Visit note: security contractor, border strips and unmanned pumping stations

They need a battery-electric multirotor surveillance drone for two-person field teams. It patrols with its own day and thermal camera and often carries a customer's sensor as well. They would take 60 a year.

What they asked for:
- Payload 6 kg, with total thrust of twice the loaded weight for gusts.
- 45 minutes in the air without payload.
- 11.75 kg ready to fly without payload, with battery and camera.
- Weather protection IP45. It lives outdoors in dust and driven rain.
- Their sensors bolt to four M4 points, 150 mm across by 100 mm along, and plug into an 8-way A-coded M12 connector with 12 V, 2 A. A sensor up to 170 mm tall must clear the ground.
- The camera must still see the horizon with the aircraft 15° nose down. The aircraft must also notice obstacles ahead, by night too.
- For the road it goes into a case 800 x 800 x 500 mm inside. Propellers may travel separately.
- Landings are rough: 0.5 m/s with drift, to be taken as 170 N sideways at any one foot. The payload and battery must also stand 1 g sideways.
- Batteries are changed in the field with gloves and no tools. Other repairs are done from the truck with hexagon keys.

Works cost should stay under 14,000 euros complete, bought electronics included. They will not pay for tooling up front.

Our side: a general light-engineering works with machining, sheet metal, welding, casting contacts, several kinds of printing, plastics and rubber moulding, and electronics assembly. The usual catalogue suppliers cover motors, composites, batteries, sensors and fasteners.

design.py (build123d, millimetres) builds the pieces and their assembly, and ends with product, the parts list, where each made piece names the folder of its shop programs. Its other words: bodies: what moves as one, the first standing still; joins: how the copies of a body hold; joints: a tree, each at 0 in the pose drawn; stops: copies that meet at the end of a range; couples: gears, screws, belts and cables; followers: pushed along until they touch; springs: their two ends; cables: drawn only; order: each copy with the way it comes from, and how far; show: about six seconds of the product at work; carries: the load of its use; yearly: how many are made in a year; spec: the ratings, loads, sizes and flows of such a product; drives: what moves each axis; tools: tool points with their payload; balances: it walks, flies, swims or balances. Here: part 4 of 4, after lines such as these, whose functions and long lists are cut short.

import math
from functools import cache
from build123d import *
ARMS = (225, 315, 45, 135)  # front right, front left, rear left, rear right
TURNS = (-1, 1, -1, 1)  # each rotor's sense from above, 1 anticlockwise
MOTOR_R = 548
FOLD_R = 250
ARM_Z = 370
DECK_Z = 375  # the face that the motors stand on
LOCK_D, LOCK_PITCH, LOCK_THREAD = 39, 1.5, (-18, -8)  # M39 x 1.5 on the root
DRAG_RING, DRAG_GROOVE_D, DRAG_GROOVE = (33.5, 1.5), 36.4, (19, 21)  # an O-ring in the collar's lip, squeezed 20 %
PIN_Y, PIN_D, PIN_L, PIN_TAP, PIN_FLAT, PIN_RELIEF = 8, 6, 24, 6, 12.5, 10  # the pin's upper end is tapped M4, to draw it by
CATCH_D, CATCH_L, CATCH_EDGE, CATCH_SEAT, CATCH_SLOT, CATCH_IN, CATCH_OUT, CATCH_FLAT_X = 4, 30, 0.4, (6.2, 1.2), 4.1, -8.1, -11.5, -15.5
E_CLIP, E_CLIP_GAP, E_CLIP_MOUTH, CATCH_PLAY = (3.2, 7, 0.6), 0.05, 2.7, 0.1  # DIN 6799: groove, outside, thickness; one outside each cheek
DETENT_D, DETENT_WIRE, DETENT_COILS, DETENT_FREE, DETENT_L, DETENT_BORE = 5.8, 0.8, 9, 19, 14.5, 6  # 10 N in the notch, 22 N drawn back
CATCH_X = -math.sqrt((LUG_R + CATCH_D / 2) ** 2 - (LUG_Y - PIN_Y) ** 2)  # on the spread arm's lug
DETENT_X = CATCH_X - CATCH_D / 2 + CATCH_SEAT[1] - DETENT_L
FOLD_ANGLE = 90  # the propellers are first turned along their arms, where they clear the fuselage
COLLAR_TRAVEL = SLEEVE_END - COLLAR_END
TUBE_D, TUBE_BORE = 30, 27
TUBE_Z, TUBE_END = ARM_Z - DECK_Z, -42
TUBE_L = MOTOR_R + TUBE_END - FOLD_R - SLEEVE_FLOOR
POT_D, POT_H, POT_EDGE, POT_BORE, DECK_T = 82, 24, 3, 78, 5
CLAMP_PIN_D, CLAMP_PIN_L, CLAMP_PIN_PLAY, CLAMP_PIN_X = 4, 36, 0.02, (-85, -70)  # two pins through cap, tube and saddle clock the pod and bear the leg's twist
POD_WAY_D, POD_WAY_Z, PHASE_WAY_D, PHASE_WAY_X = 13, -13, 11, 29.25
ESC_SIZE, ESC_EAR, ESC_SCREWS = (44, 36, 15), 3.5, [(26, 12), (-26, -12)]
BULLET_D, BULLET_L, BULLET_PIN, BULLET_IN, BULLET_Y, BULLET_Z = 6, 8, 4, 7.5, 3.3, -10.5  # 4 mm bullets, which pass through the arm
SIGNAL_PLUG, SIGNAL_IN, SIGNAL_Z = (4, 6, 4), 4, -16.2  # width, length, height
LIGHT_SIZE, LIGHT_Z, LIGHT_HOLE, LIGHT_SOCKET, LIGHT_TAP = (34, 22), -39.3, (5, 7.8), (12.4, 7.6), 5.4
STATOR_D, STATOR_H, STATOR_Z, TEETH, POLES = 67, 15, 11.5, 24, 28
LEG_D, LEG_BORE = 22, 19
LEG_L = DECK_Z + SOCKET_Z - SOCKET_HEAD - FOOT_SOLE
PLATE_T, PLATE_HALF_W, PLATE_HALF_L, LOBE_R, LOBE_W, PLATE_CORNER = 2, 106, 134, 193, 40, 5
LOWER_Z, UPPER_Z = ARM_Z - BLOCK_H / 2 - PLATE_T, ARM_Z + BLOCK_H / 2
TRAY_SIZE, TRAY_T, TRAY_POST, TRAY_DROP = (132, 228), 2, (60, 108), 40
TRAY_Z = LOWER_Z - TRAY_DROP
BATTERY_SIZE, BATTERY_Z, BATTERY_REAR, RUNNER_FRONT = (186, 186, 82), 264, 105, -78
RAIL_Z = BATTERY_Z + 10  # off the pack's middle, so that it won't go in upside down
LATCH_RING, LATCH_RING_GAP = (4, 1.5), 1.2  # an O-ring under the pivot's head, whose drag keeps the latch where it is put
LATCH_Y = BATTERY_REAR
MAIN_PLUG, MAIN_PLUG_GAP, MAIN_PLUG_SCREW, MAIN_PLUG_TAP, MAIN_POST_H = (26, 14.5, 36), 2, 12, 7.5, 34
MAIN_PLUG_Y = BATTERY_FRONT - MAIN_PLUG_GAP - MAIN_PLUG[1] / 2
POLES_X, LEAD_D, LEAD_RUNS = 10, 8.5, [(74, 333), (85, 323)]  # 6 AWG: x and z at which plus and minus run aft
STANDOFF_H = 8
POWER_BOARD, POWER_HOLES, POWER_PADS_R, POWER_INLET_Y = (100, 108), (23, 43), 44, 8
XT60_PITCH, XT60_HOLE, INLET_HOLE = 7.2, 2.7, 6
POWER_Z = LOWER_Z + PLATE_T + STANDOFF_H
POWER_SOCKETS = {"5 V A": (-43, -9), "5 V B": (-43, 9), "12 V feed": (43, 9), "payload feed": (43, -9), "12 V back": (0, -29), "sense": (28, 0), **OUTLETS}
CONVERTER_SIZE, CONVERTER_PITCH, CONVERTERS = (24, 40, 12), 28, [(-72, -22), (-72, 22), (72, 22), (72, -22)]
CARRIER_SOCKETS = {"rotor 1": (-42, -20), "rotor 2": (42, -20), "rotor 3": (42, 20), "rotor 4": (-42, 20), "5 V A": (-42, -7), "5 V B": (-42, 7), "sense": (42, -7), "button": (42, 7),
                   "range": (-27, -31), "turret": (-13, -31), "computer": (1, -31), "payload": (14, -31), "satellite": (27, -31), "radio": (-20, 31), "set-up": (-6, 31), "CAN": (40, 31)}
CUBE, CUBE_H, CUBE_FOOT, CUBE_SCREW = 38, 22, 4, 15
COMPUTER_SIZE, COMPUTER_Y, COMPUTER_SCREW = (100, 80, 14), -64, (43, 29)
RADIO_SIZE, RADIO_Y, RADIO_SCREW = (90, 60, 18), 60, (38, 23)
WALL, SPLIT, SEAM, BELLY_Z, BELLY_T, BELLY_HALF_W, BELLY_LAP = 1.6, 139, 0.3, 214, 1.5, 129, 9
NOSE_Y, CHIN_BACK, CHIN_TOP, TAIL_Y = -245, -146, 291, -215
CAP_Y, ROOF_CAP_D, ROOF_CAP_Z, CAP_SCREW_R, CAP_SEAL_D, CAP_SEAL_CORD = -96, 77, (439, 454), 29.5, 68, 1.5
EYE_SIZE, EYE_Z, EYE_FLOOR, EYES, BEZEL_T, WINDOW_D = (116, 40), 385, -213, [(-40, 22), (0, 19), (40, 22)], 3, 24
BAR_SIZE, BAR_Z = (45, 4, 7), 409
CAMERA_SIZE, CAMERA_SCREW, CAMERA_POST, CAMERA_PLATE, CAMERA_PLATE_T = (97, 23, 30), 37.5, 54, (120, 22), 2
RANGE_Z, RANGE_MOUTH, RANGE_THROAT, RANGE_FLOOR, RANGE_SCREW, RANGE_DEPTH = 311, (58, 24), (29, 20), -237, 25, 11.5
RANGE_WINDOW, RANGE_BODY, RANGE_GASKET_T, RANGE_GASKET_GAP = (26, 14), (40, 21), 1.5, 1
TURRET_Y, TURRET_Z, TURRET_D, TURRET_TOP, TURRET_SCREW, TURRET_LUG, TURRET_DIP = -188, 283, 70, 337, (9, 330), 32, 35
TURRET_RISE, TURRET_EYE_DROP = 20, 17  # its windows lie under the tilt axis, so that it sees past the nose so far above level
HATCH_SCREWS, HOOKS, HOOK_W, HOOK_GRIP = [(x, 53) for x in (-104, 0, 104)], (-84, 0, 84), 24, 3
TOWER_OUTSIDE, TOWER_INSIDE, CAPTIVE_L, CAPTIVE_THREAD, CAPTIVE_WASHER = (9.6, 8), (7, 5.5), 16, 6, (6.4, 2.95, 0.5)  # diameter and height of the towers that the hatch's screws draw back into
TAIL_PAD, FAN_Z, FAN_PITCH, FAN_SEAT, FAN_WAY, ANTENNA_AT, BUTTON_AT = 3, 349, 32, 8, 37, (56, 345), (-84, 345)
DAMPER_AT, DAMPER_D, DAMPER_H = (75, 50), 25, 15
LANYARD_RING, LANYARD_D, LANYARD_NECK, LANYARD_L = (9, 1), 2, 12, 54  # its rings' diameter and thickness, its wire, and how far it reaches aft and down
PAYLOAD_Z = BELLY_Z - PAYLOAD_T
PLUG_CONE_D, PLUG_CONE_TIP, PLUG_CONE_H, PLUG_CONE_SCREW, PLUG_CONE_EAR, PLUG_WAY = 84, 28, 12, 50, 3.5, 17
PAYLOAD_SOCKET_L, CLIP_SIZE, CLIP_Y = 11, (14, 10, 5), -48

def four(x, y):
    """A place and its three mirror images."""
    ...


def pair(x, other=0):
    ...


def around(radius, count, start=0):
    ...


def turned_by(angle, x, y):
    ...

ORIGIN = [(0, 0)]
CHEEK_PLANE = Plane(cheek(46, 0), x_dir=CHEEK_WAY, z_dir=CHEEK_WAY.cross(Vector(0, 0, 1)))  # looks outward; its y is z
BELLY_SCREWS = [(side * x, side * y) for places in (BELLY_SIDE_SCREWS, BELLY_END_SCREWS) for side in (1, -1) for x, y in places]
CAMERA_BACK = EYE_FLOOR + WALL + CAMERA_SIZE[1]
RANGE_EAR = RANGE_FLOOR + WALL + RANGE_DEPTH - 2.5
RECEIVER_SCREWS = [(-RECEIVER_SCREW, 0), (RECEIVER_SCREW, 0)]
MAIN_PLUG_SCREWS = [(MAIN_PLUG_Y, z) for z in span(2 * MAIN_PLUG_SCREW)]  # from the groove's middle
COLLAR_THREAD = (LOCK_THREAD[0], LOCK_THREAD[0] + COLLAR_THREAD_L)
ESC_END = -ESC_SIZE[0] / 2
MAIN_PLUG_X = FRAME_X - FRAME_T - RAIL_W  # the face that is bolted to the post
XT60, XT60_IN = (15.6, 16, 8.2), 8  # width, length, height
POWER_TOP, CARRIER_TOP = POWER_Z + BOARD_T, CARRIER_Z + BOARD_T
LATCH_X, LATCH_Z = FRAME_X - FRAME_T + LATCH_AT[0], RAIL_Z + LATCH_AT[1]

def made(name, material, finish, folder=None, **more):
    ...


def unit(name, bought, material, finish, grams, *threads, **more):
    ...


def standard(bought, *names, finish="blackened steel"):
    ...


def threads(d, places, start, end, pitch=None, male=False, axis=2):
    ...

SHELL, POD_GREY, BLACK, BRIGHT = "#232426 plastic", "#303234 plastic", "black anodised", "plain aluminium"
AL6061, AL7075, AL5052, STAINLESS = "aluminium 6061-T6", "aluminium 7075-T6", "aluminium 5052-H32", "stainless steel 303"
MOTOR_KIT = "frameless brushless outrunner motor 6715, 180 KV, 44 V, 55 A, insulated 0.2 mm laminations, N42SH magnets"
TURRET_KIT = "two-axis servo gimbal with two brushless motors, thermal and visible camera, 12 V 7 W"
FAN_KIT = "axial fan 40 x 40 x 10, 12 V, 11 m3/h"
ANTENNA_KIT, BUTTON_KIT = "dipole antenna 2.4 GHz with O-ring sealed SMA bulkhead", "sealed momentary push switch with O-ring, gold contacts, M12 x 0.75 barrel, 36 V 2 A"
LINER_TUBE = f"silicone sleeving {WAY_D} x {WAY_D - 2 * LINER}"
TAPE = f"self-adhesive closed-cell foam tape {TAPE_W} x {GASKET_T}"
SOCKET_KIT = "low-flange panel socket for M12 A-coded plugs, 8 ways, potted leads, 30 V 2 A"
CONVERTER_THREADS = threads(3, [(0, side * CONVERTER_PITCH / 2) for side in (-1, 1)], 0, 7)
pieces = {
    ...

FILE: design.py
    **made("Bulkhead", AL5052, BLACK), **made("Left rail", "PA12", SHELL), **made("Right rail", "PA12", SHELL),
    **made("Battery latch", AL7075, BLACK), **made("Electronics tray", "phenolic laminate", "#4b5a3c plastic"),
    **made("Power board", "FR4", "black"), **made("Carrier board", "FR4", "black"), **made("Light board", "FR4", "white"),
    **made("Nose", "PA12", SHELL), **made("Chin", "PA12", SHELL), **made("Tail", "PA12", SHELL), **made("Hatch frame", "PA12", SHELL), **made("Hatch", "PA12", SHELL),
    **made("Side shell", "PA12", SHELL), **made("Side skirt", "PA12", SHELL), **made("Belly", "PC", SHELL), **made("Upper cover", "PA12", SHELL), **made("Rear cover", "PA12", SHELL),
    **made("Roof cap", "PA12", "#161617 plastic"), **made("Camera bezel", "PA12", "#161617 plastic"), **made("Connector cone", "PA12", SHELL),
    **made("Left baffle", "PA12", "black plastic"), **made("Right baffle", "PA12", "black plastic"), **made("Vent mesh", "fabric", "black"), **made("Fan mesh", "fabric", "black"),
    **made("Roof gasket", "foam", "black"), **made("Hatch gasket", "foam", "black"), **made("Tube plug", "foam", "black"), **made("Belly gasket", "foam", "black"), **made("Rangefinder gasket", "foam", "black"),
    **made("Neck gasket", "foam", "black"), **made("Lead clip", "PA12", SHELL), **made("Battery buffer", "rubber EPDM", "black rubber"),
    **made("Camera bracket", AL7075, BLACK), **made("Payload plate", AL7075, BLACK), **made("Payload shim", AL5052, BRIGHT),
    **made("Arm root", AL7075, BLACK, threads=threads(LOCK_D, ORIGIN, *LOCK_THREAD, LOCK_PITCH, True, 0)), **made("Arm sleeve", AL7075, BLACK),
    **made("Fold catch", STAINLESS, "stainless steel"), **made("Detent spring", "spring steel", "zinc steel"),
    **made("Lock collar", AL6061, BLACK, threads=threads(LOCK_D, ORIGIN, *COLLAR_THREAD, LOCK_PITCH, False, 0)), **made("Stop ring", AL6061, BLACK),
    **made("Motor mount", AL6061, BLACK), **made("Clamp cap", AL6061, BLACK), **made("Pod cover", "PA12", POD_GREY),
    **made("Motor base", AL6061, BRIGHT), **made("Motor bell", AL6061, BRIGHT), **made("Motor shaft", STAINLESS, "stainless steel"),
    **made("Shaft retainer", STAINLESS, "stainless steel"), **made("Bearing spacer", AL6061, BRIGHT), **made("Propeller washer", AL7075, BLACK),
    **made("Green lens", "PC", "#3cf03c plastic", "light_lens"), **made("Red lens", "PC", "#ff3a24 plastic", "light_lens"), **made("White lens", "PC", "#d8d8d8 plastic", "light_lens"),
    **made("Leg plate", AL7075, BLACK), **made("Leg bracket", AL7075, BLACK), **made("Foot", "rubber EPDM", "#2a2b2c rubber"),
    **unit("Arm tube", f"carbon fibre tube {TUBE_D} x {TUBE_BORE} x {TUBE_L}", "carbon fibre", "#2c2e30 plastic", 49),
    **unit("Leg tube", f"carbon fibre tube {LEG_D} x {LEG_BORE} x {LEG_L}, outside ground to h9", "carbon fibre", "#2c2e30 plastic", 43),
    **unit("Clockwise propeller", "carbon propeller 21.5 x 7, clockwise", "carbon fibre", "#202122 plastic", 48),
    **unit("Anticlockwise propeller", "carbon propeller 21.5 x 7, anticlockwise", "carbon fibre", "#202122 plastic", 48),
    **unit("Stator stack", MOTOR_KIT, "laminated silicon steel", "steel", 130), **unit("Stator windings", MOTOR_KIT, "enamelled copper", "copper", 70),
    **unit("Magnet ring", MOTOR_KIT, "steel ring with neodymium magnets", "blackened steel", 100),
    **unit("Speed controller", "brushless speed controller 80 A, 12S, potted, cooled through its back, with 4 mm bullet contacts and 12 V light output", "aluminium and epoxy", "grey anodised", 55),
    **unit("Plus plug", "insulated bullet connector 4 mm, female, 70 A", "brass in nylon", "red plastic", 1.2), **unit("Minus plug", "insulated bullet connector 4 mm, male, 70 A", "brass in nylon", "black plastic", 1.5),
    **unit("Signal plug", "keyed cable plug, 2 ways, 1.25 mm pitch", "nylon and brass", "white plastic", 0.1),
    **unit("Battery", "semi-solid lithium-ion battery pack 12S, 44 V 30 Ah, 10C peak, with protection, 225 A fuse, thermistor and two sunk 8 mm sockets in its front", "lithium cells in a nylon case", "#35506e plastic", 5000),
    **unit("Battery plug", "blind-mate two-pole anti-spark battery plug, right-angle, floating 8 mm pins, 250 A", "brass in nylon", "black plastic", 42,
           threads(4, [(0, z) for _, z in MAIN_PLUG_SCREWS], 0, -MAIN_PLUG_TAP, axis=0)),
    **unit("Root liner", LINER_TUBE, "silicone", "black rubber", 1.1), **unit("Sleeve liner", LINER_TUBE, "silicone", "black rubber", 0.3),
    **unit("Motor grommet", "open grommet, bore 8, groove 11 x 2", "rubber EPDM", "black rubber", 0.4), **unit("Cable clip", "self-adhesive cable clip 14 x 10", "PA6", "black plastic", 0.3),
    **unit("Belly grommet", "open grommet, bore 14, groove 17 x 1.5", "rubber EPDM", "black rubber", 0.7),
    **unit("Motor socket", "XT60PW board connector, 60 A", "nylon and brass", "yellow plastic", 4), **unit("Motor plug", "XT60 cable plug, 60 A", "nylon and brass", "yellow plastic", 4),
    **unit("Flight controller", "cube flight controller module, Hirose DF17 plug of 80 pins, 5 V 2.5 W", "aluminium", "#e8741c paint", 34, threads(2.5, four(CUBE_SCREW, CUBE_SCREW), 0, 7)),
    **unit("Converter 5 V", "autopilot supply, step-down converter 60 V to 5.3 V 5 A", "aluminium", "grey anodised", 20, CONVERTER_THREADS),
    **unit("Converter 12 V", "step-down converter 60 V to 12 V 6 A", "aluminium", "grey anodised", 24, CONVERTER_THREADS),
    **unit("Payload converter", "step-down converter 60 V to 12 V 2 A, current-limited and short-circuit proof", "aluminium", "grey anodised", 20, CONVERTER_THREADS),
    **unit("Companion computer", "companion computer with heat sink and fan, 12 V 15 W", "aluminium and FR4", "grey anodised", 150, threads(3, four(*COMPUTER_SCREW), 0, 7)),
    **unit("Radio", "long-range data radio 2.4 GHz, 12 V 8 W", "aluminium", BRIGHT, 90, threads(3, four(*RADIO_SCREW), 0, 7)),
    **unit("Satellite receiver", "GNSS receiver with compass, 5 V", "ceramic and FR4", "#b9ab8c plastic", 30, threads(3, RECEIVER_SCREWS, 0, 6)),
    **unit("Stereo camera", "stereo depth camera with colour camera, USB 5 V", "aluminium", "grey anodised", 80, threads(4, pair(CAMERA_SCREW), 0, 8)),
    **unit("Camera window", "glass window 24 x 1", "glass", "clear", 1.1),
    **unit("Light bar", "LED light bar 45 x 7, white, 12 V 1 W", "PC", "white plastic", 2),
    **unit("Rangefinder", "lidar rangefinder with a sealed front, IP65, 5 V", "ABS", "#2e3033 plastic", 10),
    **unit("Turret base", TURRET_KIT, "aluminium", BLACK, 50, threads(3, pair(TURRET_SCREW[0], TURRET_SCREW[1] - TURRET_Z), TURRET_LUG, TURRET_LUG - 8, axis=1)),
    **unit("Turret yoke", TURRET_KIT, "magnesium", "#1a1a1b paint", 70), **unit("Turret ball", TURRET_KIT, "magnesium and glass", "#1a1a1b paint", 130),
    **unit("Fan frame", FAN_KIT, "pbt, glass-filled", "black plastic", 9.9), **unit("Fan rotor", FAN_KIT, "pbt, glass-filled", "dark grey plastic", 6.8),
    **unit("Antenna", ANTENNA_KIT, "brass in TPE", "black plastic", 10, threads(6.35, ORIGIN, 0, -10, 0.7, True)),
    **unit("Antenna nut", "SMA bulkhead nut 1/4-36", "brass", "gold", 0.4, threads(6.35, ORIGIN, 0, 2, 0.7)),
    **unit("Arming button", BUTTON_KIT, "stainless steel 304", "stainless steel", 5.8, threads(12, ORIGIN, 0, -12, 0.75, True)),
    **unit("Arming button nut", "panel nut M12 x 0.75", "nickel brass", "nickel", 1.1, threads(12, ORIGIN, 0, 3, 0.75)),
    **unit("Payload socket", SOCKET_KIT, "brass, nickel plated", "nickel", 20, threads(16, ORIGIN, 0, 9, 1.5, True)),
    **unit("Payload socket nut", "panel nut M16 x 1.5", "brass, nickel plated", "nickel", 2.8, threads(16, ORIGIN, 0, 3, 1.5)),
    **unit("Payload damper", "silicone buffer mount 25 x 15 M4, two tapped holes", "silicone on steel plates", "#1c1c1d rubber", 14, threads(4, ORIGIN, 0, -6.5), threads(4, ORIGIN, -DAMPER_H, 6.5 - DAMPER_H)),
    **unit("Payload lanyard", f"stainless wire lanyard {LANYARD_D} x {LANYARD_NECK + LANYARD_L}, with two M4 ring ends", "stainless steel 304", "stainless steel", 3),
    **unit("Fold bush", "flanged composite bush 6 x 8 x 8, flange 12", "mild steel strip with sintered bronze and PTFE lining", "tin-plated steel", 1.79),
    **unit("Board standoff", f"hexagon standoff M3 x {STANDOFF_H}, female-female, 5.5 across flats, brass", "brass", "brass", 1.4, threads(3, ORIGIN, 0, STANDOFF_H)),
    **unit("Tray standoff", f"hexagon standoff M3 x {TRAY_DROP}, female-female, 5.5 across flats, aluminium", "aluminium", BRIGHT, 2.2, threads(3, ORIGIN, 0, TRAY_DROP)),
    **unit("Hatch screw", "captive knurled thumb screw M4 x 16, thread 6 long, head 16", STAINLESS, "blackened steel", 7.5, threads(4, ORIGIN, CAPTIVE_THREAD - CAPTIVE_L, -CAPTIVE_L, male=True)),
    **unit("Hatch washer", "self-gripping retaining washer for captive screws M4, 6.4 x 2.95 x 0.5", "PA6", "white plastic", 0.02, flexible=True),
    **unit("Roof screw", "sealing button head screw M3 x 8, O-ring under the head", "stainless steel 304", "blackened steel", 0.6, threads(3, ORIGIN, 0, -8, male=True)),
    **unit("Side screw", "sealing button head screw M3 x 6, O-ring under the head", "stainless steel 304", "blackened steel", 0.5, threads(3, ORIGIN, 0, -6, male=True)),
    **unit("Belly screw", "sealing button head screw M3 x 6, O-ring under the head", "stainless steel 304", "stainless steel", 0.5, threads(3, ORIGIN, 0, -6, male=True)),
    **unit("Upper seam tape", TAPE, "foam", "black", 0.1), **unit("Lower seam tape", TAPE, "foam", "black", 0.3),
    **unit("Wave washer", "wave spring washer for bearing 626, 18.6 x 15.3 x 0.25, 25 N", "spring steel", "bright steel", 0.17, flexible=True),
    **standard("BEARING 698", "Bearing outer ring", "Bearing inner ring", finish=None), **standard(f"ORING {CAP_SEAL_D}x{CAP_SEAL_CORD}", "Cap seal", finish=None),
    **standard("INSERT M3x4", "Rail insert", "Rail end insert", "Side insert", "Belly insert", "Camera bracket insert", "Lead clip insert", "Roof cap insert", "Rangefinder insert", "Fan insert", finish=None), **standard("INSERT M4x6", "Hatch insert", finish=None),
    **standard("ISO7380 M4x16", "Latch screw"), **standard("ORING {}x{}".format(*LATCH_RING), "Latch ring", finish=None), **standard("ISO10511 M4", "Latch nut"),
    **standard("ISO7380 M4x20", "Battery plug screw"), **standard("ORING {}x{}".format(*DRAG_RING), "Collar seal", finish=None),
    **standard("INSERT M3x3", "Roof insert", finish=None), **standard("CLINCH M4", "Clinch nut", finish=None),
    **unit("Fold pin", f"parallel pin ISO 8733 {PIN_D} x {PIN_L}, with internal thread M4", STAINLESS, "stainless steel", 4.5, threads(4, ORIGIN, PIN_L, PIN_L - PIN_TAP)), **standard(f"ISO2338 {CLAMP_PIN_D}x{CLAMP_PIN_L}", "Clamp pin", finish="stainless steel"),
    **standard("ISO2338 3x32", "Sleeve pin"), **standard(f"DIN6799 {E_CLIP[0]}", "Catch clip", finish="stainless steel"),
    **standard("ISO7380 M3x5", "Board screw"), **standard("ISO7380 M3x6", "Rail screw", "Rail end screw", "Converter screw", "Camera bracket screw", "Leg screw", "Lead clip screw"),
    **standard("ISO7380 M2.5x6", "Cone screw", finish="stainless steel"),
    **standard("ISO7380 M3x8", "Tray screw", "Receiver screw", "Speed controller screw", "Roof cap screw", "Rangefinder screw"), **standard("ISO7380 M3x25", "Pod cover screw"),
    **standard("ISO7380 M3x16", "Turret screw", "Fan screw"), **standard("ISO7380 M3x20", "Propeller screw"),
    **standard("ISO7380 M4x8", "Camera screw", "Damper screw", "Motor screw", "Root screw"), **standard("ISO7380 M4x10", "Payload bolt", finish="stainless steel"),
    **standard("ISO7380 M4x10", "Retainer screw", "Spacer screw", "Bulkhead screw", "Leg bracket screw"),
    **standard("ISO4762 M2.5x6", "Flight controller screw"), **standard("ISO4762 M3x12", "Clamp screw", "Pod screw", finish="stainless steel"),
    **standard("ISO7380 M2.5x6", "Light board screw"),
}


def nth(name, k=0, count=1):
    """The k-th set of count copies."""
    return [f"{name}-{k * count + i + 1}" for i in range(count)]


def kit(k, *names, **counted):
    return [copy for name, count in (*((n, 1) for n in names), *counted.items()) for copy in nth(name.replace("_", " "), k, count)]


RAIL_NAMES, POD_PLUGS = ["Left rail-1", "Right rail-1"], ["Plus plug", "Minus plug", "Signal plug"]
LENSES = ["Green lens-1", "Red lens-1", "White lens-1", "White lens-2"]
PROPELLERS = ["Clockwise propeller-1", "Anticlockwise propeller-1", "Clockwise propeller-2", "Anticlockwise propeller-2"]
NOSE_LEFT, TAIL_LEFT, TAIL_RIGHT, NOSE_RIGHT = ([f"Side insert-{n + 2 * k}" for k in range(3)] for n in (1, 2, 7, 8))
CHIN_INSERTS, HATCH_FRAME_INSERTS = ([f"Belly insert-{n + k}" for k in range(4)] for n in (11, 15))
UP, DOWN, FRONT, REAR, LEFT, RIGHT = [0, 0, 1], [0, 0, -1], [0, -1, 0], [0, 1, 0], [1, 0, 0], [-1, 0, 0]


def on_arm(k, x, y, z):
    return [*turned_by(ARMS[k], x, y), z]


def put(way, travel, *copies):
    return {"put": [c for some in copies for c in ([some] if isinstance(some, str) else some)], "from": way, "travel": travel}


def led_in(copies, *moves):
    return {"put": copies, "path": [list(move) for move in moves]}


def group(name, first, *steps):
    return {"group": name, "steps": [{"put": [first]}, *steps]}


def tapes(n):
    return [f"Upper seam tape-{n}", f"Lower seam tape-{n}"]


def joined(how, names, to):
    return [[name, to, how] for name in ([names] if isinstance(names, str) else names)]


bodies = {"frame": ["Lower plate-1"], "turret": ["Turret yoke-1"], "camera": ["Turret ball-1"]}
joints = [{"name": "pan", "type": "hinge", "on": "frame", "moves": "turret", "at": [0, TURRET_Y, TURRET_Z], "axis": UP, "range": [-170, 170]},
          {"name": "tilt", "type": "hinge", "on": "turret", "moves": "camera", "at": [0, TURRET_Y, TURRET_Z], "axis": LEFT, "range": [-TURRET_DIP - TURRET_RISE, 90 - TURRET_DIP]}]
drives = [{"joint": "pan", "by": ["Turret base-1", "Turret yoke-1"], "rated": 0.04, "peak": 0.08, "speed": 120},
          {"joint": "tilt", "by": ["Turret yoke-1", "Turret ball-1"], "rated": 0.04, "peak": 0.08, "speed": 120}]
# Every screw that goes into metal is set with removable thread locker, which the list leaves out
joins = [
    ["Clinch nut-1", "Side frame-1", "press"], ["Clinch nut-2", "Side frame-2", "press"], *joined("press", nth("Clinch nut", 1, 2), "Bulkhead-1"),
    *(j for k in (0, 1) for j in joined("press", kit(k, "Rail end insert", Rail_insert=3), RAIL_NAMES[k]) + joined("press", nth("Roof insert", k, 5), f"Side shell-{k + 1}")),
    *joined("press", nth("Camera bracket insert", 0, 2) + nth("Rangefinder insert", 0, 2) + nth("Roof insert", 5, 2) + NOSE_LEFT[:2] + NOSE_RIGHT[:2], "Nose-1"),
    *joined("press", CHIN_INSERTS + NOSE_LEFT[2:] + NOSE_RIGHT[2:], "Chin-1"), *joined("press", nth("Roof insert", 6, 2) + nth("Fan insert", 0, 4) + TAIL_LEFT[:2] + TAIL_RIGHT[:2], "Tail-1"),
    *joined("press", HATCH_FRAME_INSERTS + nth("Hatch insert", 0, 3) + TAIL_LEFT[2:] + TAIL_RIGHT[2:], "Hatch frame-1"),
    *(j for k in (0, 1) for j in joined("press", nth("Belly insert", k, 5), f"Side skirt-{k + 1}")),
    *joined("press", nth("Roof cap insert", 0, 3), "Roof cap-1"), *joined("press", nth("Lead clip insert", 0, 2), "Lead clip-1"),
    ["Chin-1", "Nose-1", "glue"], ["Hatch frame-1", "Tail-1", "glue"], ["Rear cover-1", "Upper cover-1", "glue"], *([*kit(k, "Side skirt", "Side shell"), "glue"] for k in (0, 1)),
    *([f"Battery buffer-{k + 1}", RAIL_NAMES[k], "glue"] for k in (0, 1)),
    # Plugs are held by their sprung contacts
    ["Battery plug-1", "Battery-1", "press"], *([*kit(k, "Motor plug", "Motor socket"), "press"] for k in range(4)),
    *(j for k in range(4) for j in joined("press", kit(k, *POD_PLUGS), f"Speed controller-{k + 1}")),
    *joined("solder", nth("Motor socket", 0, 4), "Power board-1"), *joined("glue", kit(0, "Cable clip", Payload_shim=4), "Belly-1"),
    *([tape, end, "glue"] for n in range(1, 5) for tape, end in zip(tapes(n), ("Nose-1", "Chin-1") if n in (1, 4) else ("Tail-1", "Hatch frame-1"))),
    *joined("glue", kit(0, "Camera bezel", "Light bar", Vent_mesh=2), "Nose-1"), *joined("glue", nth("Camera window", 0, 3), "Camera bezel-1"), ["Fan mesh-1", "Tail-1", "glue"],
    ["Left baffle-1", "Vent mesh-1", "glue"], ["Right baffle-1", "Vent mesh-2", "glue"], ["Roof gasket-1", "Upper cover-1", "glue"], ["Hatch gasket-1", "Hatch-1", "glue"],
    ["Belly gasket-1", "Belly-1", "glue"], ["Rangefinder gasket-1", "Rangefinder-1", "glue"],
    # Payload plate and cone are bedded in elastic sealant, round the belly's holes
    ["Payload plate-1", "Belly-1", "glue"], ["Connector cone-1", "Payload plate-1", "glue"],
    *([*kit(k, "Hatch washer", "Hatch screw"), "press"] for k in range(3)),
]
stops, couples, springs, followers, arm_steps = [], [], [], [], []
UNLOCKED = 360 * COLLAR_TRAVEL / LOCK_PITCH

for k, (side, axis) in enumerate(((1, REAR), (-1, FRONT))):
    latch = f"latch {k + 1}"
    bodies[latch] = kit(k, "Battery latch")
    joints += [{"name": latch, "type": "hinge", "on": "frame", "moves": latch, "at": [side * LATCH_X, LATCH_Y, LATCH_Z], "axis": axis, "range": [0, 90],
                "holds_by": kit(k, "Latch ring", "Battery latch")}]
    stops += [{"joint": latch, "at": end, "between": [*bodies[latch], RAIL_NAMES[k]]} for end in (0, 90)]

for k in range(4):
    n, out, inward = k + 1, on_arm(k, 1, 0, 0), on_arm(k, -1, 0, 0)
    outer, inner = nth("Bearing outer ring", k, 2), nth("Bearing inner ring", k, 2)
    bodies[f"arm {n}"] = [LENSES[k], *outer, *kit(
        k, "Arm sleeve", "Stop ring", "Arm tube", "Sleeve pin", "Tube plug", "Motor mount", "Clamp cap", "Motor base", "Stator stack", "Stator windings", "Speed controller",
        *POD_PLUGS, "Sleeve liner", "Motor grommet", "Pod cover", "Light board", "Leg bracket", "Leg tube", "Leg screw", "Foot", "Leg plate", "Wave washer",
        Fold_bush=2, Clamp_pin=2, Clamp_screw=4, Motor_screw=4, Speed_controller_screw=2, Pod_screw=4, Pod_cover_screw=2, Light_board_screw=2, Leg_bracket_screw=4)]
    bodies[f"collar {n}"], bodies[f"catch {n}"] = kit(k, "Lock collar", "Collar seal"), kit(k, "Fold catch", Catch_clip=2)
    bodies[f"rotor {n}"] = [PROPELLERS[k], *inner, *kit(k, "Motor bell", "Magnet ring", "Motor shaft", "Bearing spacer", "Shaft retainer", "Retainer screw", "Propeller washer", Propeller_screw=4)]
    joints += [
        {"name": f"fold {n}", "type": "hinge", "on": "frame", "moves": f"arm {n}", "at": on_arm(k, FOLD_R, PIN_Y, ARM_Z), "axis": UP, "range": [0, FOLD_ANGLE], "after": {f"lock {n}.turn": UNLOCKED},
         "holds_by": kit(k, "Fold catch", "Arm sleeve"), "lifted": True},
        {"name": f"catch {n}", "type": "slide", "on": "frame", "moves": f"catch {n}", "at": on_arm(k, FOLD_R + CATCH_X, PIN_Y, ARM_Z), "axis": out,
         "range": [CATCH_OUT - CATCH_X, CATCH_IN - CATCH_X]},
        # The collar leaves the root's thread after seven turns and slides the rest of the way
        {"name": f"lock {n}", "type": "turn-slide", "on": f"arm {n}", "moves": f"collar {n}", "at": on_arm(k, FOLD_R, 0, ARM_Z), "axis": out,
         "range": {"slide": [0, COLLAR_TRAVEL], "turn": [0, UNLOCKED]}, "holds_by": kit(k, "Collar seal", "Arm sleeve")},
        {"name": f"rotor {n}", "type": "hinge", "on": f"arm {n}", "moves": f"rotor {n}", "at": on_arm(k, MOTOR_R, 0, DECK_Z), "axis": [0, 0, TURNS[k]]}]
    stops += [{"joint": f"fold {n}", "at": end, "between": kit(k, "Arm sleeve", "Arm root")} for end in (0, FOLD_ANGLE)]
    stops += [{"joint": f"lock {n}.slide", "at": 0, "between": kit(k, "Lock collar", "Arm sleeve")}, {"joint": f"lock {n}.slide", "at": COLLAR_TRAVEL, "between": kit(k, "Lock collar", "Stop ring")}]
    couples += [{"follows": f"lock {n}.slide", "drive": f"lock {n}.turn", "ratio": LOCK_PITCH / 360, "between": kit(k, "Lock collar", "Arm root")}]
    followers += [{"joint": f"catch {n}", "between": kit(k, "Fold catch", "Arm sleeve"), "toward": 1}]
    springs += [{"copy": f"Detent spring-{n}", "from": ["frame", on_arm(k, FOLD_R + DETENT_X, PIN_Y, ARM_Z)], "to": [f"catch {n}", on_arm(k, FOLD_R + DETENT_X + DETENT_L, PIN_Y, ARM_Z)]}]
    drives += [{"joint": f"rotor {n}", "by": kit(k, "Stator stack", "Magnet ring"), "rated": 1.4, "peak": 2.8, "speed": 6700 * 6}]
    joins += [[*kit(k, a, b), how] for a, b, how in (
        ("Fold pin", "Arm root", "press"), ("Arm tube", "Arm sleeve", "glue"), ("Stop ring", "Arm tube", "glue"), ("Sleeve pin", "Arm sleeve", "press"),
        ("Tube plug", "Arm tube", "press"), ("Clamp cap", "Arm tube", "clamp"), ("Motor mount", "Arm tube", "clamp"), ("Stator stack", "Motor base", "glue"),
        ("Magnet ring", "Motor bell", "glue"), ("Motor shaft", "Motor bell", "press"), ("Foot", "Leg tube", "glue"), ("Root liner", "Arm root", "glue"), ("Sleeve liner", "Arm sleeve", "glue"))]
    joins += joined("glue", nth("Neck gasket", k, 2), f"Arm root-{n}") + joined("glue", f"Retainer screw-{n}", f"Motor shaft-{n}")  # the screw has thread locker
    joins += joined("glue", LENSES[k], f"Pod cover-{n}") + joined("press", nth("Fold bush", k, 2), f"Arm sleeve-{n}") + joined("glue", outer[0], f"Motor base-{n}")
    joins += joined("press", nth("Clamp pin", k, 2), f"Motor mount-{n}") + joined("snap", nth("Catch clip", k, 2), f"Fold catch-{n}")
    arm_steps += [
        group(f"sleeve {n}", f"Arm sleeve-{n}", put(UP, 15, nth("Fold bush", k, 2)[0]), put(DOWN, 15, nth("Fold bush", k, 2)[1]), put(out, 50, kit(k, "Sleeve liner"))),
        put(out, 50, kit(k, "Root liner", "Detent spring")), led_in(kit(k, "Fold catch"), on_arm(k, CATCH_SEAT[1] + 0.2, 0, 0), (0, 0, 40)), put(on_arm(k, 0, 1, 0), 15, nth("Catch clip", k, 2)),
        put(out, 30, f"@sleeve {n}"), put(UP, 40, kit(k, "Fold pin")),
        group(f"collar {n}", f"Lock collar-{n}", put(out, 10, kit(k, "Collar seal"))), put(out, 85, f"@collar {n}"), put(out, 50, kit(k, "Arm tube")),
        put(UP, 40, kit(k, "Sleeve pin")), put(out, 205, kit(k, "Stop ring")), put(out, 12, kit(k, "Tube plug")),
        group(f"bell {n}", f"Motor bell-{n}", put(DOWN, 30, kit(k, "Magnet ring")), put(UP, 45, kit(k, "Motor shaft")), put(DOWN, 30, outer[1], inner[1]), put(DOWN, 20, kit(k, "Bearing spacer"))),
        group(f"motor {n}", f"Motor base-{n}", put(DOWN, 8, kit(k, "Motor grommet")), put(DOWN, 15, outer[0], inner[0]), put(UP, 15, kit(k, "Wave washer")),
              put(UP, 30, kit(k, "Stator stack", "Stator windings")), put(UP, 40, f"@bell {n}"), put(DOWN, 10, kit(k, "Shaft retainer")), put(DOWN, 15, kit(k, "Retainer screw"))),
        group(f"bracket {n}", f"Leg bracket-{n}", put(UP, 10, kit(k, "Leg plate")), put(UP, 15, nth("Leg bracket screw", k, 4)), put(out, 10, kit(k, "Light board")),
              put(out, 12, nth("Light board screw", k, 2))),
        group(f"pod {n}", f"Motor mount-{n}", put(UP, 10, f"@motor {n}"), put(DOWN, 35, nth("Motor screw", k, 4)), put(DOWN, 25, kit(k, "Speed controller")),
              put(DOWN, 30, nth("Speed controller screw", k, 2))),
        put(out, 70, f"@pod {n}"), put(UP, 25, kit(k, "Clamp cap")), put(UP, 45, nth("Clamp pin", k, 2)), put(UP, 25, nth("Clamp screw", k, 4)),
        # With all pins in, a cord draws the arm's leads from the board outward, their bullets first, and they are plugged into the open pod
        led_in(kit(k, "Motor plug"), on_arm(k, 12, 0, 0), (0, 0, 11), on_arm(k, -40, 0, 0), (0, 0, 70)),
        *(led_in([plug], on_arm(k, -BULLET_IN - 0.3, 0, 0), (0, 0, -25)) for plug in kit(k, *POD_PLUGS)),
        put(DOWN, 20, f"@bracket {n}"), put(DOWN, 20, nth("Pod screw", k, 4)),
        group(f"cover {n}", f"Pod cover-{n}", put(UP, 45, LENSES[k])), put(DOWN, 100, f"@cover {n}"), put(DOWN, 35, nth("Pod cover screw", k, 2)),
        group(f"leg {n}", f"Leg tube-{n}", put(DOWN, 55, kit(k, "Foot"))), put(DOWN, 35, f"@leg {n}"), put(inward, 12, kit(k, "Leg screw")),
        put(UP, 20, PROPELLERS[k]), put(UP, 10, kit(k, "Propeller washer")), put(UP, 25, nth("Propeller screw", k, 4))]

INWARD = [-CHEEK_PLANE.z_dir.X, -CHEEK_PLANE.z_dir.Y, 0]
order = [
    {"put": ["Lower plate-1"]},
    put(UP, 20, nth("Arm root", 0, 4)), put(DOWN, 20, nth("Root screw", 0, 30)[:14]),
    put(UP, 20, nth("Spacer", 1, 4)), put(DOWN, 20, nth("Spacer screw", 1, 4)),
    put(UP, 20, nth("Converter 5 V", 0, 2), "Converter 12 V-1", "Payload converter-1"), put(DOWN, 15, nth("Converter screw", 0, 8)),
    put(UP, 15, nth("Board standoff", 0, 4)), put(DOWN, 15, nth("Board screw", 0, 4)),

    group("tray", "Electronics tray-1", put(UP, 10, "Companion computer-1", "Radio-1", nth("Tray standoff", 0, 4)), put(DOWN, 15, nth("Tray screw", 0, 12))),
    put(DOWN, 20, "@tray"), put(UP, 15, nth("Tray screw", 3, 4)),
    put(UP, 20, nth("Spacer", 0, 4)),
    group("lead clip", "Lead clip-1", put(LEFT, 10, nth("Lead clip insert", 0, 2))),
    group("frame 1", "Side frame-1", put(UP, 10, "Clinch nut-1"), put(RIGHT, 60, "@lead clip"), put(LEFT, 15, nth("Lead clip screw", 0, 2))),
    put(DOWN, 45, "@frame 1"), put(DOWN, 20, "Spacer screw-2", "Spacer screw-3"),
    group("frame 2", "Side frame-2", put(UP, 10, "Clinch nut-2")), put(DOWN, 20, "@frame 2"), put(DOWN, 20, "Spacer screw-1", "Spacer screw-4"),
    *(step for k, (side, inside) in enumerate(((LEFT, RIGHT), (RIGHT, LEFT))) for step in (
        group(f"rail {k + 1}", RAIL_NAMES[k], put(side, 10, nth("Rail insert", k, 3)), put(FRONT, 10, kit(k, "Rail end insert")), put(inside, 12, kit(k, "Battery buffer")), put(UP, 20, kit(k, "Battery latch")),
              put(FRONT, 10, kit(k, "Latch ring")), put(FRONT, 20, kit(k, "Latch screw")), put(REAR, 10, kit(k, "Latch nut"))),
        put(inside, 20, f"@rail {k + 1}"), put(side, 15, nth("Rail screw", k, 3)))),
    group("bulkhead", "Bulkhead-1", put(UP, 10, nth("Clinch nut", 1, 2))), put(FRONT, 110, "@bulkhead"), put(DOWN, 15, nth("Bulkhead screw", 0, 2)), put(FRONT, 12, nth("Rail end screw", 0, 2)),
    group("upper plate", "Upper plate-1", put(UP, 10, nth("Board standoff", 1, 4)), put(DOWN, 10, nth("Board screw", 1, 4))),
    put(UP, 20, "@upper plate"), put(UP, 20, nth("Root screw", 0, 30)[14:]),
    put(UP, 20, nth("Spacer screw", 2, 4)), *(put(way, 25, half) for k in range(4) for way, half in zip((UP, DOWN), nth("Neck gasket", k, 2))),
    group("bezel", "Camera bezel-1", put(REAR, 5, nth("Camera window", 0, 3))),
    group("stereo camera", "Stereo camera-1", put(REAR, 10, "Camera bracket-1"), put(REAR, 12, nth("Camera screw", 0, 2))),
    group("rangefinder", "Rangefinder-1", put(FRONT, 10, "Rangefinder gasket-1")),
    group("nose", "Nose-1", put(DOWN, 30, "Chin-1"), put(DOWN, 10, CHIN_INSERTS), put(REAR, 10, nth("Camera bracket insert", 0, 2), nth("Rangefinder insert", 0, 2)), put(LEFT, 25, NOSE_LEFT), put(RIGHT, 25, NOSE_RIGHT),
          put(UP, 15, "Roof insert-11", "Roof insert-12"), put(LEFT, 20, tapes(1)), put(RIGHT, 20, tapes(4)),
          led_in(["@rangefinder"], (0, 20, 0), (0, 0, 38), (0, 110, 0)), put(REAR, 15, nth("Rangefinder screw", 0, 2)), put(FRONT, 40, "@bezel"), put(FRONT, 20, "Light bar-1"),
          led_in(["@stereo camera"], (0, 28, 0), (0, 0, -25), (0, 80, 0)), put(REAR, 12, nth("Camera bracket screw", 0, 2)),
          put(INWARD, 12, "Vent mesh-1"), put([-INWARD[0], INWARD[1], 0], 12, "Vent mesh-2"), put(REAR, 12, "Left baffle-1", "Right baffle-1"),
          put(DOWN, 130, kit(0, "Turret base", "Turret yoke", "Turret ball")), put(REAR, 20, nth("Turret screw", 0, 2))),
    put(FRONT, 120, "@nose"), put(UP, 55, "Spacer screw-13", "Spacer screw-14"),
    group("tail", "Tail-1", put(DOWN, 20, "Hatch frame-1"), put(DOWN, 10, HATCH_FRAME_INSERTS), put(REAR, 10, nth("Hatch insert", 0, 3)), put(LEFT, 25, TAIL_LEFT), put(RIGHT, 25, TAIL_RIGHT),
          put(UP, 15, "Roof insert-13", "Roof insert-14"), put(LEFT, 20, tapes(2)), put(RIGHT, 20, tapes(3)),
          put(FRONT, 15, "Fan mesh-1", nth("Fan insert", 0, 4)), put(FRONT, 15, kit(0, "Fan frame", "Fan rotor")), put(FRONT, 20, nth("Fan screw", 0, 4)),
          put(REAR, 15, nth("Antenna", 0, 2)), put(FRONT, 15, nth("Antenna nut", 0, 2)), put(REAR, 25, "Arming button-1"), put(FRONT, 20, "Arming button nut-1")),
    put(REAR, 120, "@tail"), put(UP, 55, "Spacer screw-15", "Spacer screw-16"),
    # The battery's plug, on its leads, goes ahead of the power board through both plates and over the tray; with the left side off, both come out the same way
    led_in(["Battery plug-1"], (-1, 0, 0), (0, -MAIN_PLUG_Y - 8, 0), (0, 0, TRAY_Z + 0.5 + MAIN_PLUG[2] / 2 - RAIL_Z), (1 + MAIN_PLUG[0] / 2 - MAIN_PLUG_X, 0, 0), (0, 0, 130)),
    put(LEFT, 25, nth("Battery plug screw", 0, 2)),
    group("power board", "Power board-1", put(UP, 15, nth("Motor socket", 0, 4))), put(UP, 80, "@power board"), put(UP, 80, nth("Board screw", 2, 4)),
    *(step for k, (side, inside) in enumerate(((LEFT, RIGHT), (RIGHT, LEFT))) for step in (
        group(f"side {k + 1}", f"Side shell-{k + 1}", put(inside, 50, kit(k, "Side skirt")), put(UP, 10, nth("Roof insert", k, 5)), put(DOWN, 10, nth("Belly insert", k, 5))),
        put(side, 60, f"@side {k + 1}"), put(side, 25, nth("Side screw", k, 6)))),
    group("belly", "Belly-1", put(UP, 10, nth("Payload shim", 0, 4)), put(UP, 10, "Belly grommet-1", "Cable clip-1", "Belly gasket-1")),
    put(DOWN, 20, "@belly"), put(DOWN, 12, nth("Belly screw", 0, len(BELLY_SCREWS))),
    group("cone", "Connector cone-1", put(DOWN, 30, "Payload socket-1"), put(UP, 25, "Payload socket nut-1")),
    group("payload", "Payload plate-1", put(DOWN, 10, nth("Payload damper", 0, 4)), put(UP, 12, nth("Damper screw", 0, 4)), put(DOWN, 20, "@cone"), put(DOWN, 12, nth("Cone screw", 0, 2))),
    put(DOWN, 20, "@payload"), put(DOWN, 15, "Payload lanyard-1"), put(DOWN, 15, nth("Payload bolt", 0, 4)),
    *arm_steps,
    group("carrier", "Carrier board-1", put(UP, 10, "Flight controller-1"), put(DOWN, 12, nth("Flight controller screw", 0, 4))), put(UP, 50, "@carrier"), put(UP, 45, nth("Board screw", 3, 4)),
    group("cap", "Roof cap-1", put(DOWN, 10, nth("Roof cap insert", 0, 3))),
    group("roof", "Upper cover-1", put(REAR, 20, "Rear cover-1"), put(UP, 10, "Satellite receiver-1"), put(DOWN, 20, nth("Receiver screw", 0, 2)), put(UP, 15, "Cap seal-1"), put(UP, 20, "@cap"),
          put(DOWN, 20, nth("Roof cap screw", 0, 3)), put(DOWN, 10, "Roof gasket-1")),
    put(UP, 20, "@roof"), put(UP, 15, nth("Roof screw", 0, 14)),
    # The latches are turned up while the battery slides in and onto its plug
    put(REAR, 310, "Battery-1"),
    group("hatch", "Hatch-1", put(FRONT, 10, "Hatch gasket-1", nth("Hatch washer", 0, 3))), led_in(["@hatch"], (0, 0, HOOK_GRIP + 0.5), (0, 20, 0)), put(REAR, 20, nth("Hatch screw", 0, 3)),
]


def lead(d, colour, *corners, arm=None):
    """A cable through corners that are rounded to four diameters. What lies beyond the fold goes with the arm."""
    points = [Vector(c) for c in corners]
    legs = [b - a for a, b in zip(points, points[1:])]
    through = [(points[0], legs[0])]
    for i, (a, b) in enumerate(zip(legs, legs[1:])):
        reach = min(max(4 * d * math.tan(math.radians(a.get_angle(b)) / 2), 2), a.length * (0.48 if i else 0.96), b.length * (0.48 if i + 2 < len(legs) else 0.96))
        through += [(points[i + 1] - a.normalized() * reach, a), (points[i + 1] + b.normalized() * reach, b)]
    through.append((points[-1], legs[-1]))
    return {"d": d, "finish": f"{colour} rubber",
            "through": [[f"arm {arm + 1}" if arm is not None and math.hypot(p.X, p.Y) > FOLD_R else "frame", list(p), list(way.normalized())] for p, way in through]}


def rise(sockets, name, top):
    """Straight up from a board's socket."""
    return [(*sockets[name], POWER_TOP if sockets is POWER_SOCKETS else CARRIER_TOP), (*sockets[name], top)]


def drop(x, y, top, z):
    return [(x, y, top), (x, y, z)]


def arm_leads(k):
    """In the tube they lie in waves, whose slack of 21 and 26 mm the fold takes up, and pass beside the clamp's pins."""
    esc_in, esc_out, plug_z, bullet_z = MOTOR_R + ESC_END, MOTOR_R - ESC_END, POWER_TOP + 1 + XT60[2] / 2, DECK_Z + BULLET_Z
    x, y = (math.copysign(1, v) for v in CARRIER_SOCKETS[f"rotor {k + 1}"])
    along = lambda *corners: [on_arm(k, *c) for c in corners]
    waves = lambda start, step, count, swing, z: [(start + step * i, swing * (-1) ** (i + 1), z) for i in range(count)]
    power = [lead(4.3, colour, *along((POWER_PADS_R + 2 * XT60[1] - 4, side * XT60_PITCH / 2, plug_z), (88, side * XT60_PITCH / 2, plug_z), (122, -2.2, z), (FOLD_R - 8, -2.2, z),
                                      (FOLD_R + 10, -4, z), (FOLD_R + 33, -4.6, z), (FOLD_R + 52, -4.6, z), *waves(FOLD_R + 72, 32, 4, 13, z), (448, beside, low),
                                      (483, beside, bullet_z), (MOTOR_R + TUBE_END - 5, 2.3 * side, bullet_z), (MOTOR_R + TUBE_END + 3, 2.3 * side, bullet_z), (esc_in - BULLET_L, BULLET_Y * side, bullet_z)), arm=k)
             for side, colour, z, beside, low in ((1, "red", ARM_Z + 2.3, -4.6, ARM_Z + 1), (-1, "black", ARM_Z - 2.3, -9.2, ARM_Z - 3))]
    signal = lead(2.5, "grey", *rise(CARRIER_SOCKETS, f"rotor {k + 1}", 412), *drop(73 * x, 20 * y, 412, 379),
                  *along((104, -6, 379), (124, -6.6, ARM_Z), (FOLD_R - 8, -6.6, ARM_Z), (FOLD_R + 10, -8.4, ARM_Z), (FOLD_R + 22, -8.4, ARM_Z), (FOLD_R + 36, -9, ARM_Z),
                         *waves(FOLD_R + 62, 21, 7, 10, ARM_Z - 6.5), (456, -3.7, DECK_Z + SIGNAL_Z), (482, -3.7, DECK_Z + SIGNAL_Z), (496, 0, DECK_Z + SIGNAL_Z), (esc_in + SIGNAL_IN - SIGNAL_PLUG[1], 0, DECK_Z + SIGNAL_Z)), arm=k)
    phases = [lead(3.4, colour, *along((esc_out, side, DECK_Z - 17), (MOTOR_R + PHASE_WAY_X + out, side, DECK_Z - 10), (MOTOR_R + PHASE_WAY_X + out, side, DECK_Z + STATOR_Z - 2.5)), arm=k)
              for (out, side), colour in zip(around(2, 3, 60), ("red", "yellow", "black"))]
    light = [lead(1.2, colour, *along((esc_out - 1, LIGHT_SOCKET[0] + side, DECK_Z - DECK_T - ESC_SIZE[2]), *drop(esc_out + 0.5, LIGHT_SOCKET[0] + side, DECK_Z - POT_H, DECK_Z + LIGHT_Z + LIGHT_SOCKET[1])), arm=k)
             for side, colour in ((-0.62, "red"), (0.62, "black"))]
    return [*power, signal, *phases, *light]


CONVERTER_TOP, COMPUTER_TOP, RADIO_TOP = LOWER_Z + PLATE_T + CONVERTER_SIZE[2], TRAY_Z + COMPUTER_SIZE[2], TRAY_Z + RADIO_SIZE[2]
BAY_Z, LOFT_Z, BRACE_Z, BILGE_Z = 380, 411, 288, BELLY_Z + 4.5  # heights at which the harness runs


def to_payload(side, top):
    """Down before the tray, through the bulkhead, under the battery and into the socket's back."""
    x, socket_back = 1.5 * side, PAYLOAD_Z - PLUG_CONE_H + PAYLOAD_SOCKET_L
    return [*drop(22 * side, -119, top, BRACE_Z), (8 * side, -88, BRACE_Z), (x, -88, BILGE_Z + 2.5), (x, CLIP_Y - 12, BILGE_Z - 0.5), (x, CLIP_Y + 12, BILGE_Z - 0.5), *drop(x, 0, BILGE_Z + 2.5, socket_back)]


# Rails
#   44 V   battery with its own 225 A fuse, 66 A in loaded hover and 212 A at the motors' peak, for seconds: one fixed blind-mate 250 A plug and 6 AWG leads soldered into the power board,
#          through its eight shunts to four XT60 sockets and four fused converter feeds (JST XA, 3 ways, red leads)
#   12 V   converter, 6 A, back (JST VH) to the power board's five outlets (JST PH, 2 ways, yellow leads), each with its own fuse: radio, computer, turret, nose light, fan
#   12 V   payload converter, limited to 2 A, straight to the payload socket and to nothing else
#   5.3 V  two converters, 5 A each, joined by diodes on the carrier (CLIK-Mate, 4 ways, orange leads), which leave 5 V: flight controller, satellite receiver, rangefinder
# Drivers and inputs
#   rotors 1 to 4: an 80 A speed controller in each pod (53 A at peak torque), by two 12 AWG leads from the power board and a signal pair from the carrier, plugged at both ends;
#          three 14 AWG phase leads; no brake, no encoder
#   pod lights: the 12 V light output of each speed controller
#   turret pan and tilt: its own drivers and encoders; serial lead from the carrier, video lead to the computer
#   stereo camera: USB to the computer; computer: serial lead to the carrier, Ethernet to the radio; radio: serial lead to the carrier, two coaxial leads to the antennas
#   pack voltage and current: sense lead from the power board to the carrier; satellite receiver and rangefinder: carrier
#   arming button: the flight controller's safety input; a long press on the ground frees or cuts all four rotor signals, and in flight it is ignored; drawing the pack back isolates everything
cables = [
    *(lead(LEAD_D, colour, *drop(x, MAIN_PLUG_Y, RAIL_Z + MAIN_PLUG[2] / 2, z), (x, POWER_INLET_Y, z), *drop(pole, POWER_INLET_Y, z, POWER_Z))
      for (x, z), pole, colour in zip(LEAD_RUNS, (POLES_X, -POLES_X), ("red", "black"))),
    *(cable for k in range(4) for cable in arm_leads(k)),
    *(lead(2.5, "red", *rise(POWER_SOCKETS, name, 377), *drop(x, y, 377, CONVERTER_TOP)) for name, x, y in (("5 V A", -65, -9), ("5 V B", -65, 9), ("12 V feed", 65, 9), ("payload feed", 65, -9))),
    lead(3, "yellow", *rise(POWER_SOCKETS, "12 V back", 383), (30, -12, 383), *drop(66, 16, 383, CONVERTER_TOP)),
    *(lead(2.5, "orange", *rise(CARRIER_SOCKETS, name, 412), *drop(-78, y, 412, CONVERTER_TOP)) for name, y in (("5 V A", -8), ("5 V B", 8))),
    lead(2.5, "grey", *rise(POWER_SOCKETS, "sense", BAY_Z), (73, 0, BAY_Z), (73, -7, 412), *reversed(rise(CARRIER_SOCKETS, "sense", 412))),
    lead(2.5, "yellow", *rise(POWER_SOCKETS, "computer", 376), *drop(-11, -72, 376, COMPUTER_TOP)),
    lead(2.5, "yellow", *rise(POWER_SOCKETS, "turret", BAY_Z), *drop(0, -172, BAY_Z, TURRET_TOP)),
    lead(2, "yellow", *rise(POWER_SOCKETS, "nose light", BAY_Z), (8, -150, BAY_Z), (4, -160, BAR_Z), (0, -185, BAR_Z), (0, EYE_FLOOR, BAR_Z)),
    lead(2.5, "yellow", *drop(66, -36, CONVERTER_TOP, 382), (30, -70, 382), *to_payload(1, 382)),
    lead(2.5, "yellow", *rise(POWER_SOCKETS, "radio", BAY_Z), *drop(-20, 80, BAY_Z, RADIO_TOP)),
    lead(2, "yellow", *rise(POWER_SOCKETS, "fan", BAY_Z), (22, 60, BAY_Z), (22, 150, BAY_Z), *drop(12, -TAIL_Y - FAN_SEAT - 5, BAY_Z + 2, FAN_Z + 20)),
    lead(2.5, "grey", *rise(CARRIER_SOCKETS, "range", LOFT_Z), *drop(-16, -165, LOFT_Z, 350), *drop(-16, RANGE_EAR - 3, 350, RANGE_Z + RANGE_BODY[1] / 2)),
    lead(2.5, "grey", *rise(CARRIER_SOCKETS, "turret", LOFT_Z), *drop(-8, -170, LOFT_Z, TURRET_TOP)),
    lead(2.5, "grey", *rise(CARRIER_SOCKETS, "computer", LOFT_Z), *drop(-5, -80, LOFT_Z, COMPUTER_TOP)),
    lead(2.5, "grey", *rise(CARRIER_SOCKETS, "payload", LOFT_Z - 2), *to_payload(-1, LOFT_Z - 2)),
    lead(3, "grey", *rise(CARRIER_SOCKETS, "satellite", 416), *drop(0, CAP_Y, 416, ROOF_CAP_Z[0])),
    lead(2.5, "grey", *rise(CARRIER_SOCKETS, "radio", LOFT_Z), *drop(-26, 72, LOFT_Z, RADIO_TOP)),
    lead(2.5, "grey", *rise(CARRIER_SOCKETS, "button", 418), (80, 60, 412), *drop(-BUTTON_AT[0], 168, 400, BUTTON_AT[1]), (-BUTTON_AT[0], -TAIL_Y - 18, BUTTON_AT[1])),
    lead(4, "black", (15, -92, COMPUTER_TOP), (15, -92, 372), (15, -140, 372), (15, -162, EYE_Z), (15, CAMERA_BACK, EYE_Z)),
    lead(2.5, "black", (32, COMPUTER_Y - 40, TRAY_Z + 7), (32, -128, TRAY_Z + 7), (32, -128, 348), *drop(10, -172, 348, TURRET_TOP)),
    lead(4, "blue", (-30, COMPUTER_Y + 40, TRAY_Z + 7), (-30, RADIO_Y - 30, TRAY_Z + 7)),
    *(lead(2.8, "black", (35 * side, RADIO_Y + 30, TRAY_Z + 9), (35 * side, 140, TRAY_Z + 9), (side * ANTENNA_AT[0], 170, ANTENNA_AT[1]), (side * ANTENNA_AT[0], -TAIL_Y - 10, ANTENNA_AT[1])) for side in (-1, 1)),
]


def all_four(joint, value):
    return {f"{joint} {n}": value for n in range(1, 5)}


product = {
    "name": "Surveillance quadcopter",
    "yearly": 60,
    "pieces": pieces, "bodies": bodies, "joins": joins, "joints": joints, "stops": stops, "couples": couples, "springs": springs, "followers": followers, "drives": drives, "cables": cables, "order": order,
    "tools": [{"on": "Payload plate-1", "at": [0, 0, PAYLOAD_Z - DAMPER_H], "payload_kg": 6}],
    "balances": True,
    "carries": [{"on": ["Payload plate-1"], "newtons": 60}],
    "show": [{"light": True, "seconds": 0.3},
             {"move": {**all_four("rotor", 1080), "pan": -70, "tilt": 25}, "seconds": 1.5, "steady": True},
             {"move": {**all_four("rotor", 2880), "pan": 70, "tilt": -TURRET_DIP - TURRET_RISE}, "seconds": 2, "steady": True},
             {"move": {**{f"lock {n}.turn": UNLOCKED for n in range(1, 5)}, "pan": 0, "tilt": 0}, "seconds": 1},
             {"move": all_four("fold", FOLD_ANGLE), "seconds": 1.5}],
    # With the payload a rotor hovers at 48 N, 4750 rpm and 1.3 N m; twice that thrust takes 6700 rpm and 2.5 N m. Without it, 1.7 kW from 1.3 kWh gives 45 minutes.
    # A touchdown at 0.5 m/s with drift drags a foot with 170 N, and 1 g sideways pulls the payload with 60 N and the battery with 50 N.
    "spec": {"grams": 11750, "volts": 44, "watts": 1700, "ip": 45, "run_hours": 0.75,
             "loads": [*({"on": "Foot-1", "newtons": 170, "way": on_arm(0, *way, 0), "at": on_arm(0, MOTOR_R, 0, 0)} for way in ((1, 0), (0, 1))),
                       {"on": "Payload plate-1", "newtons": 60, "way": LEFT, "at": [0, 0, PAYLOAD_Z]}, {"on": "Battery-1", "newtons": 50, "way": LEFT, "at": [0, 0, BATTERY_Z]},
                       *({"on": f"Motor mount-{k + 1}", "newtons": 95, "way": UP, "at": on_arm(k, MOTOR_R, 0, DECK_Z)} for k in range(4))]},
}
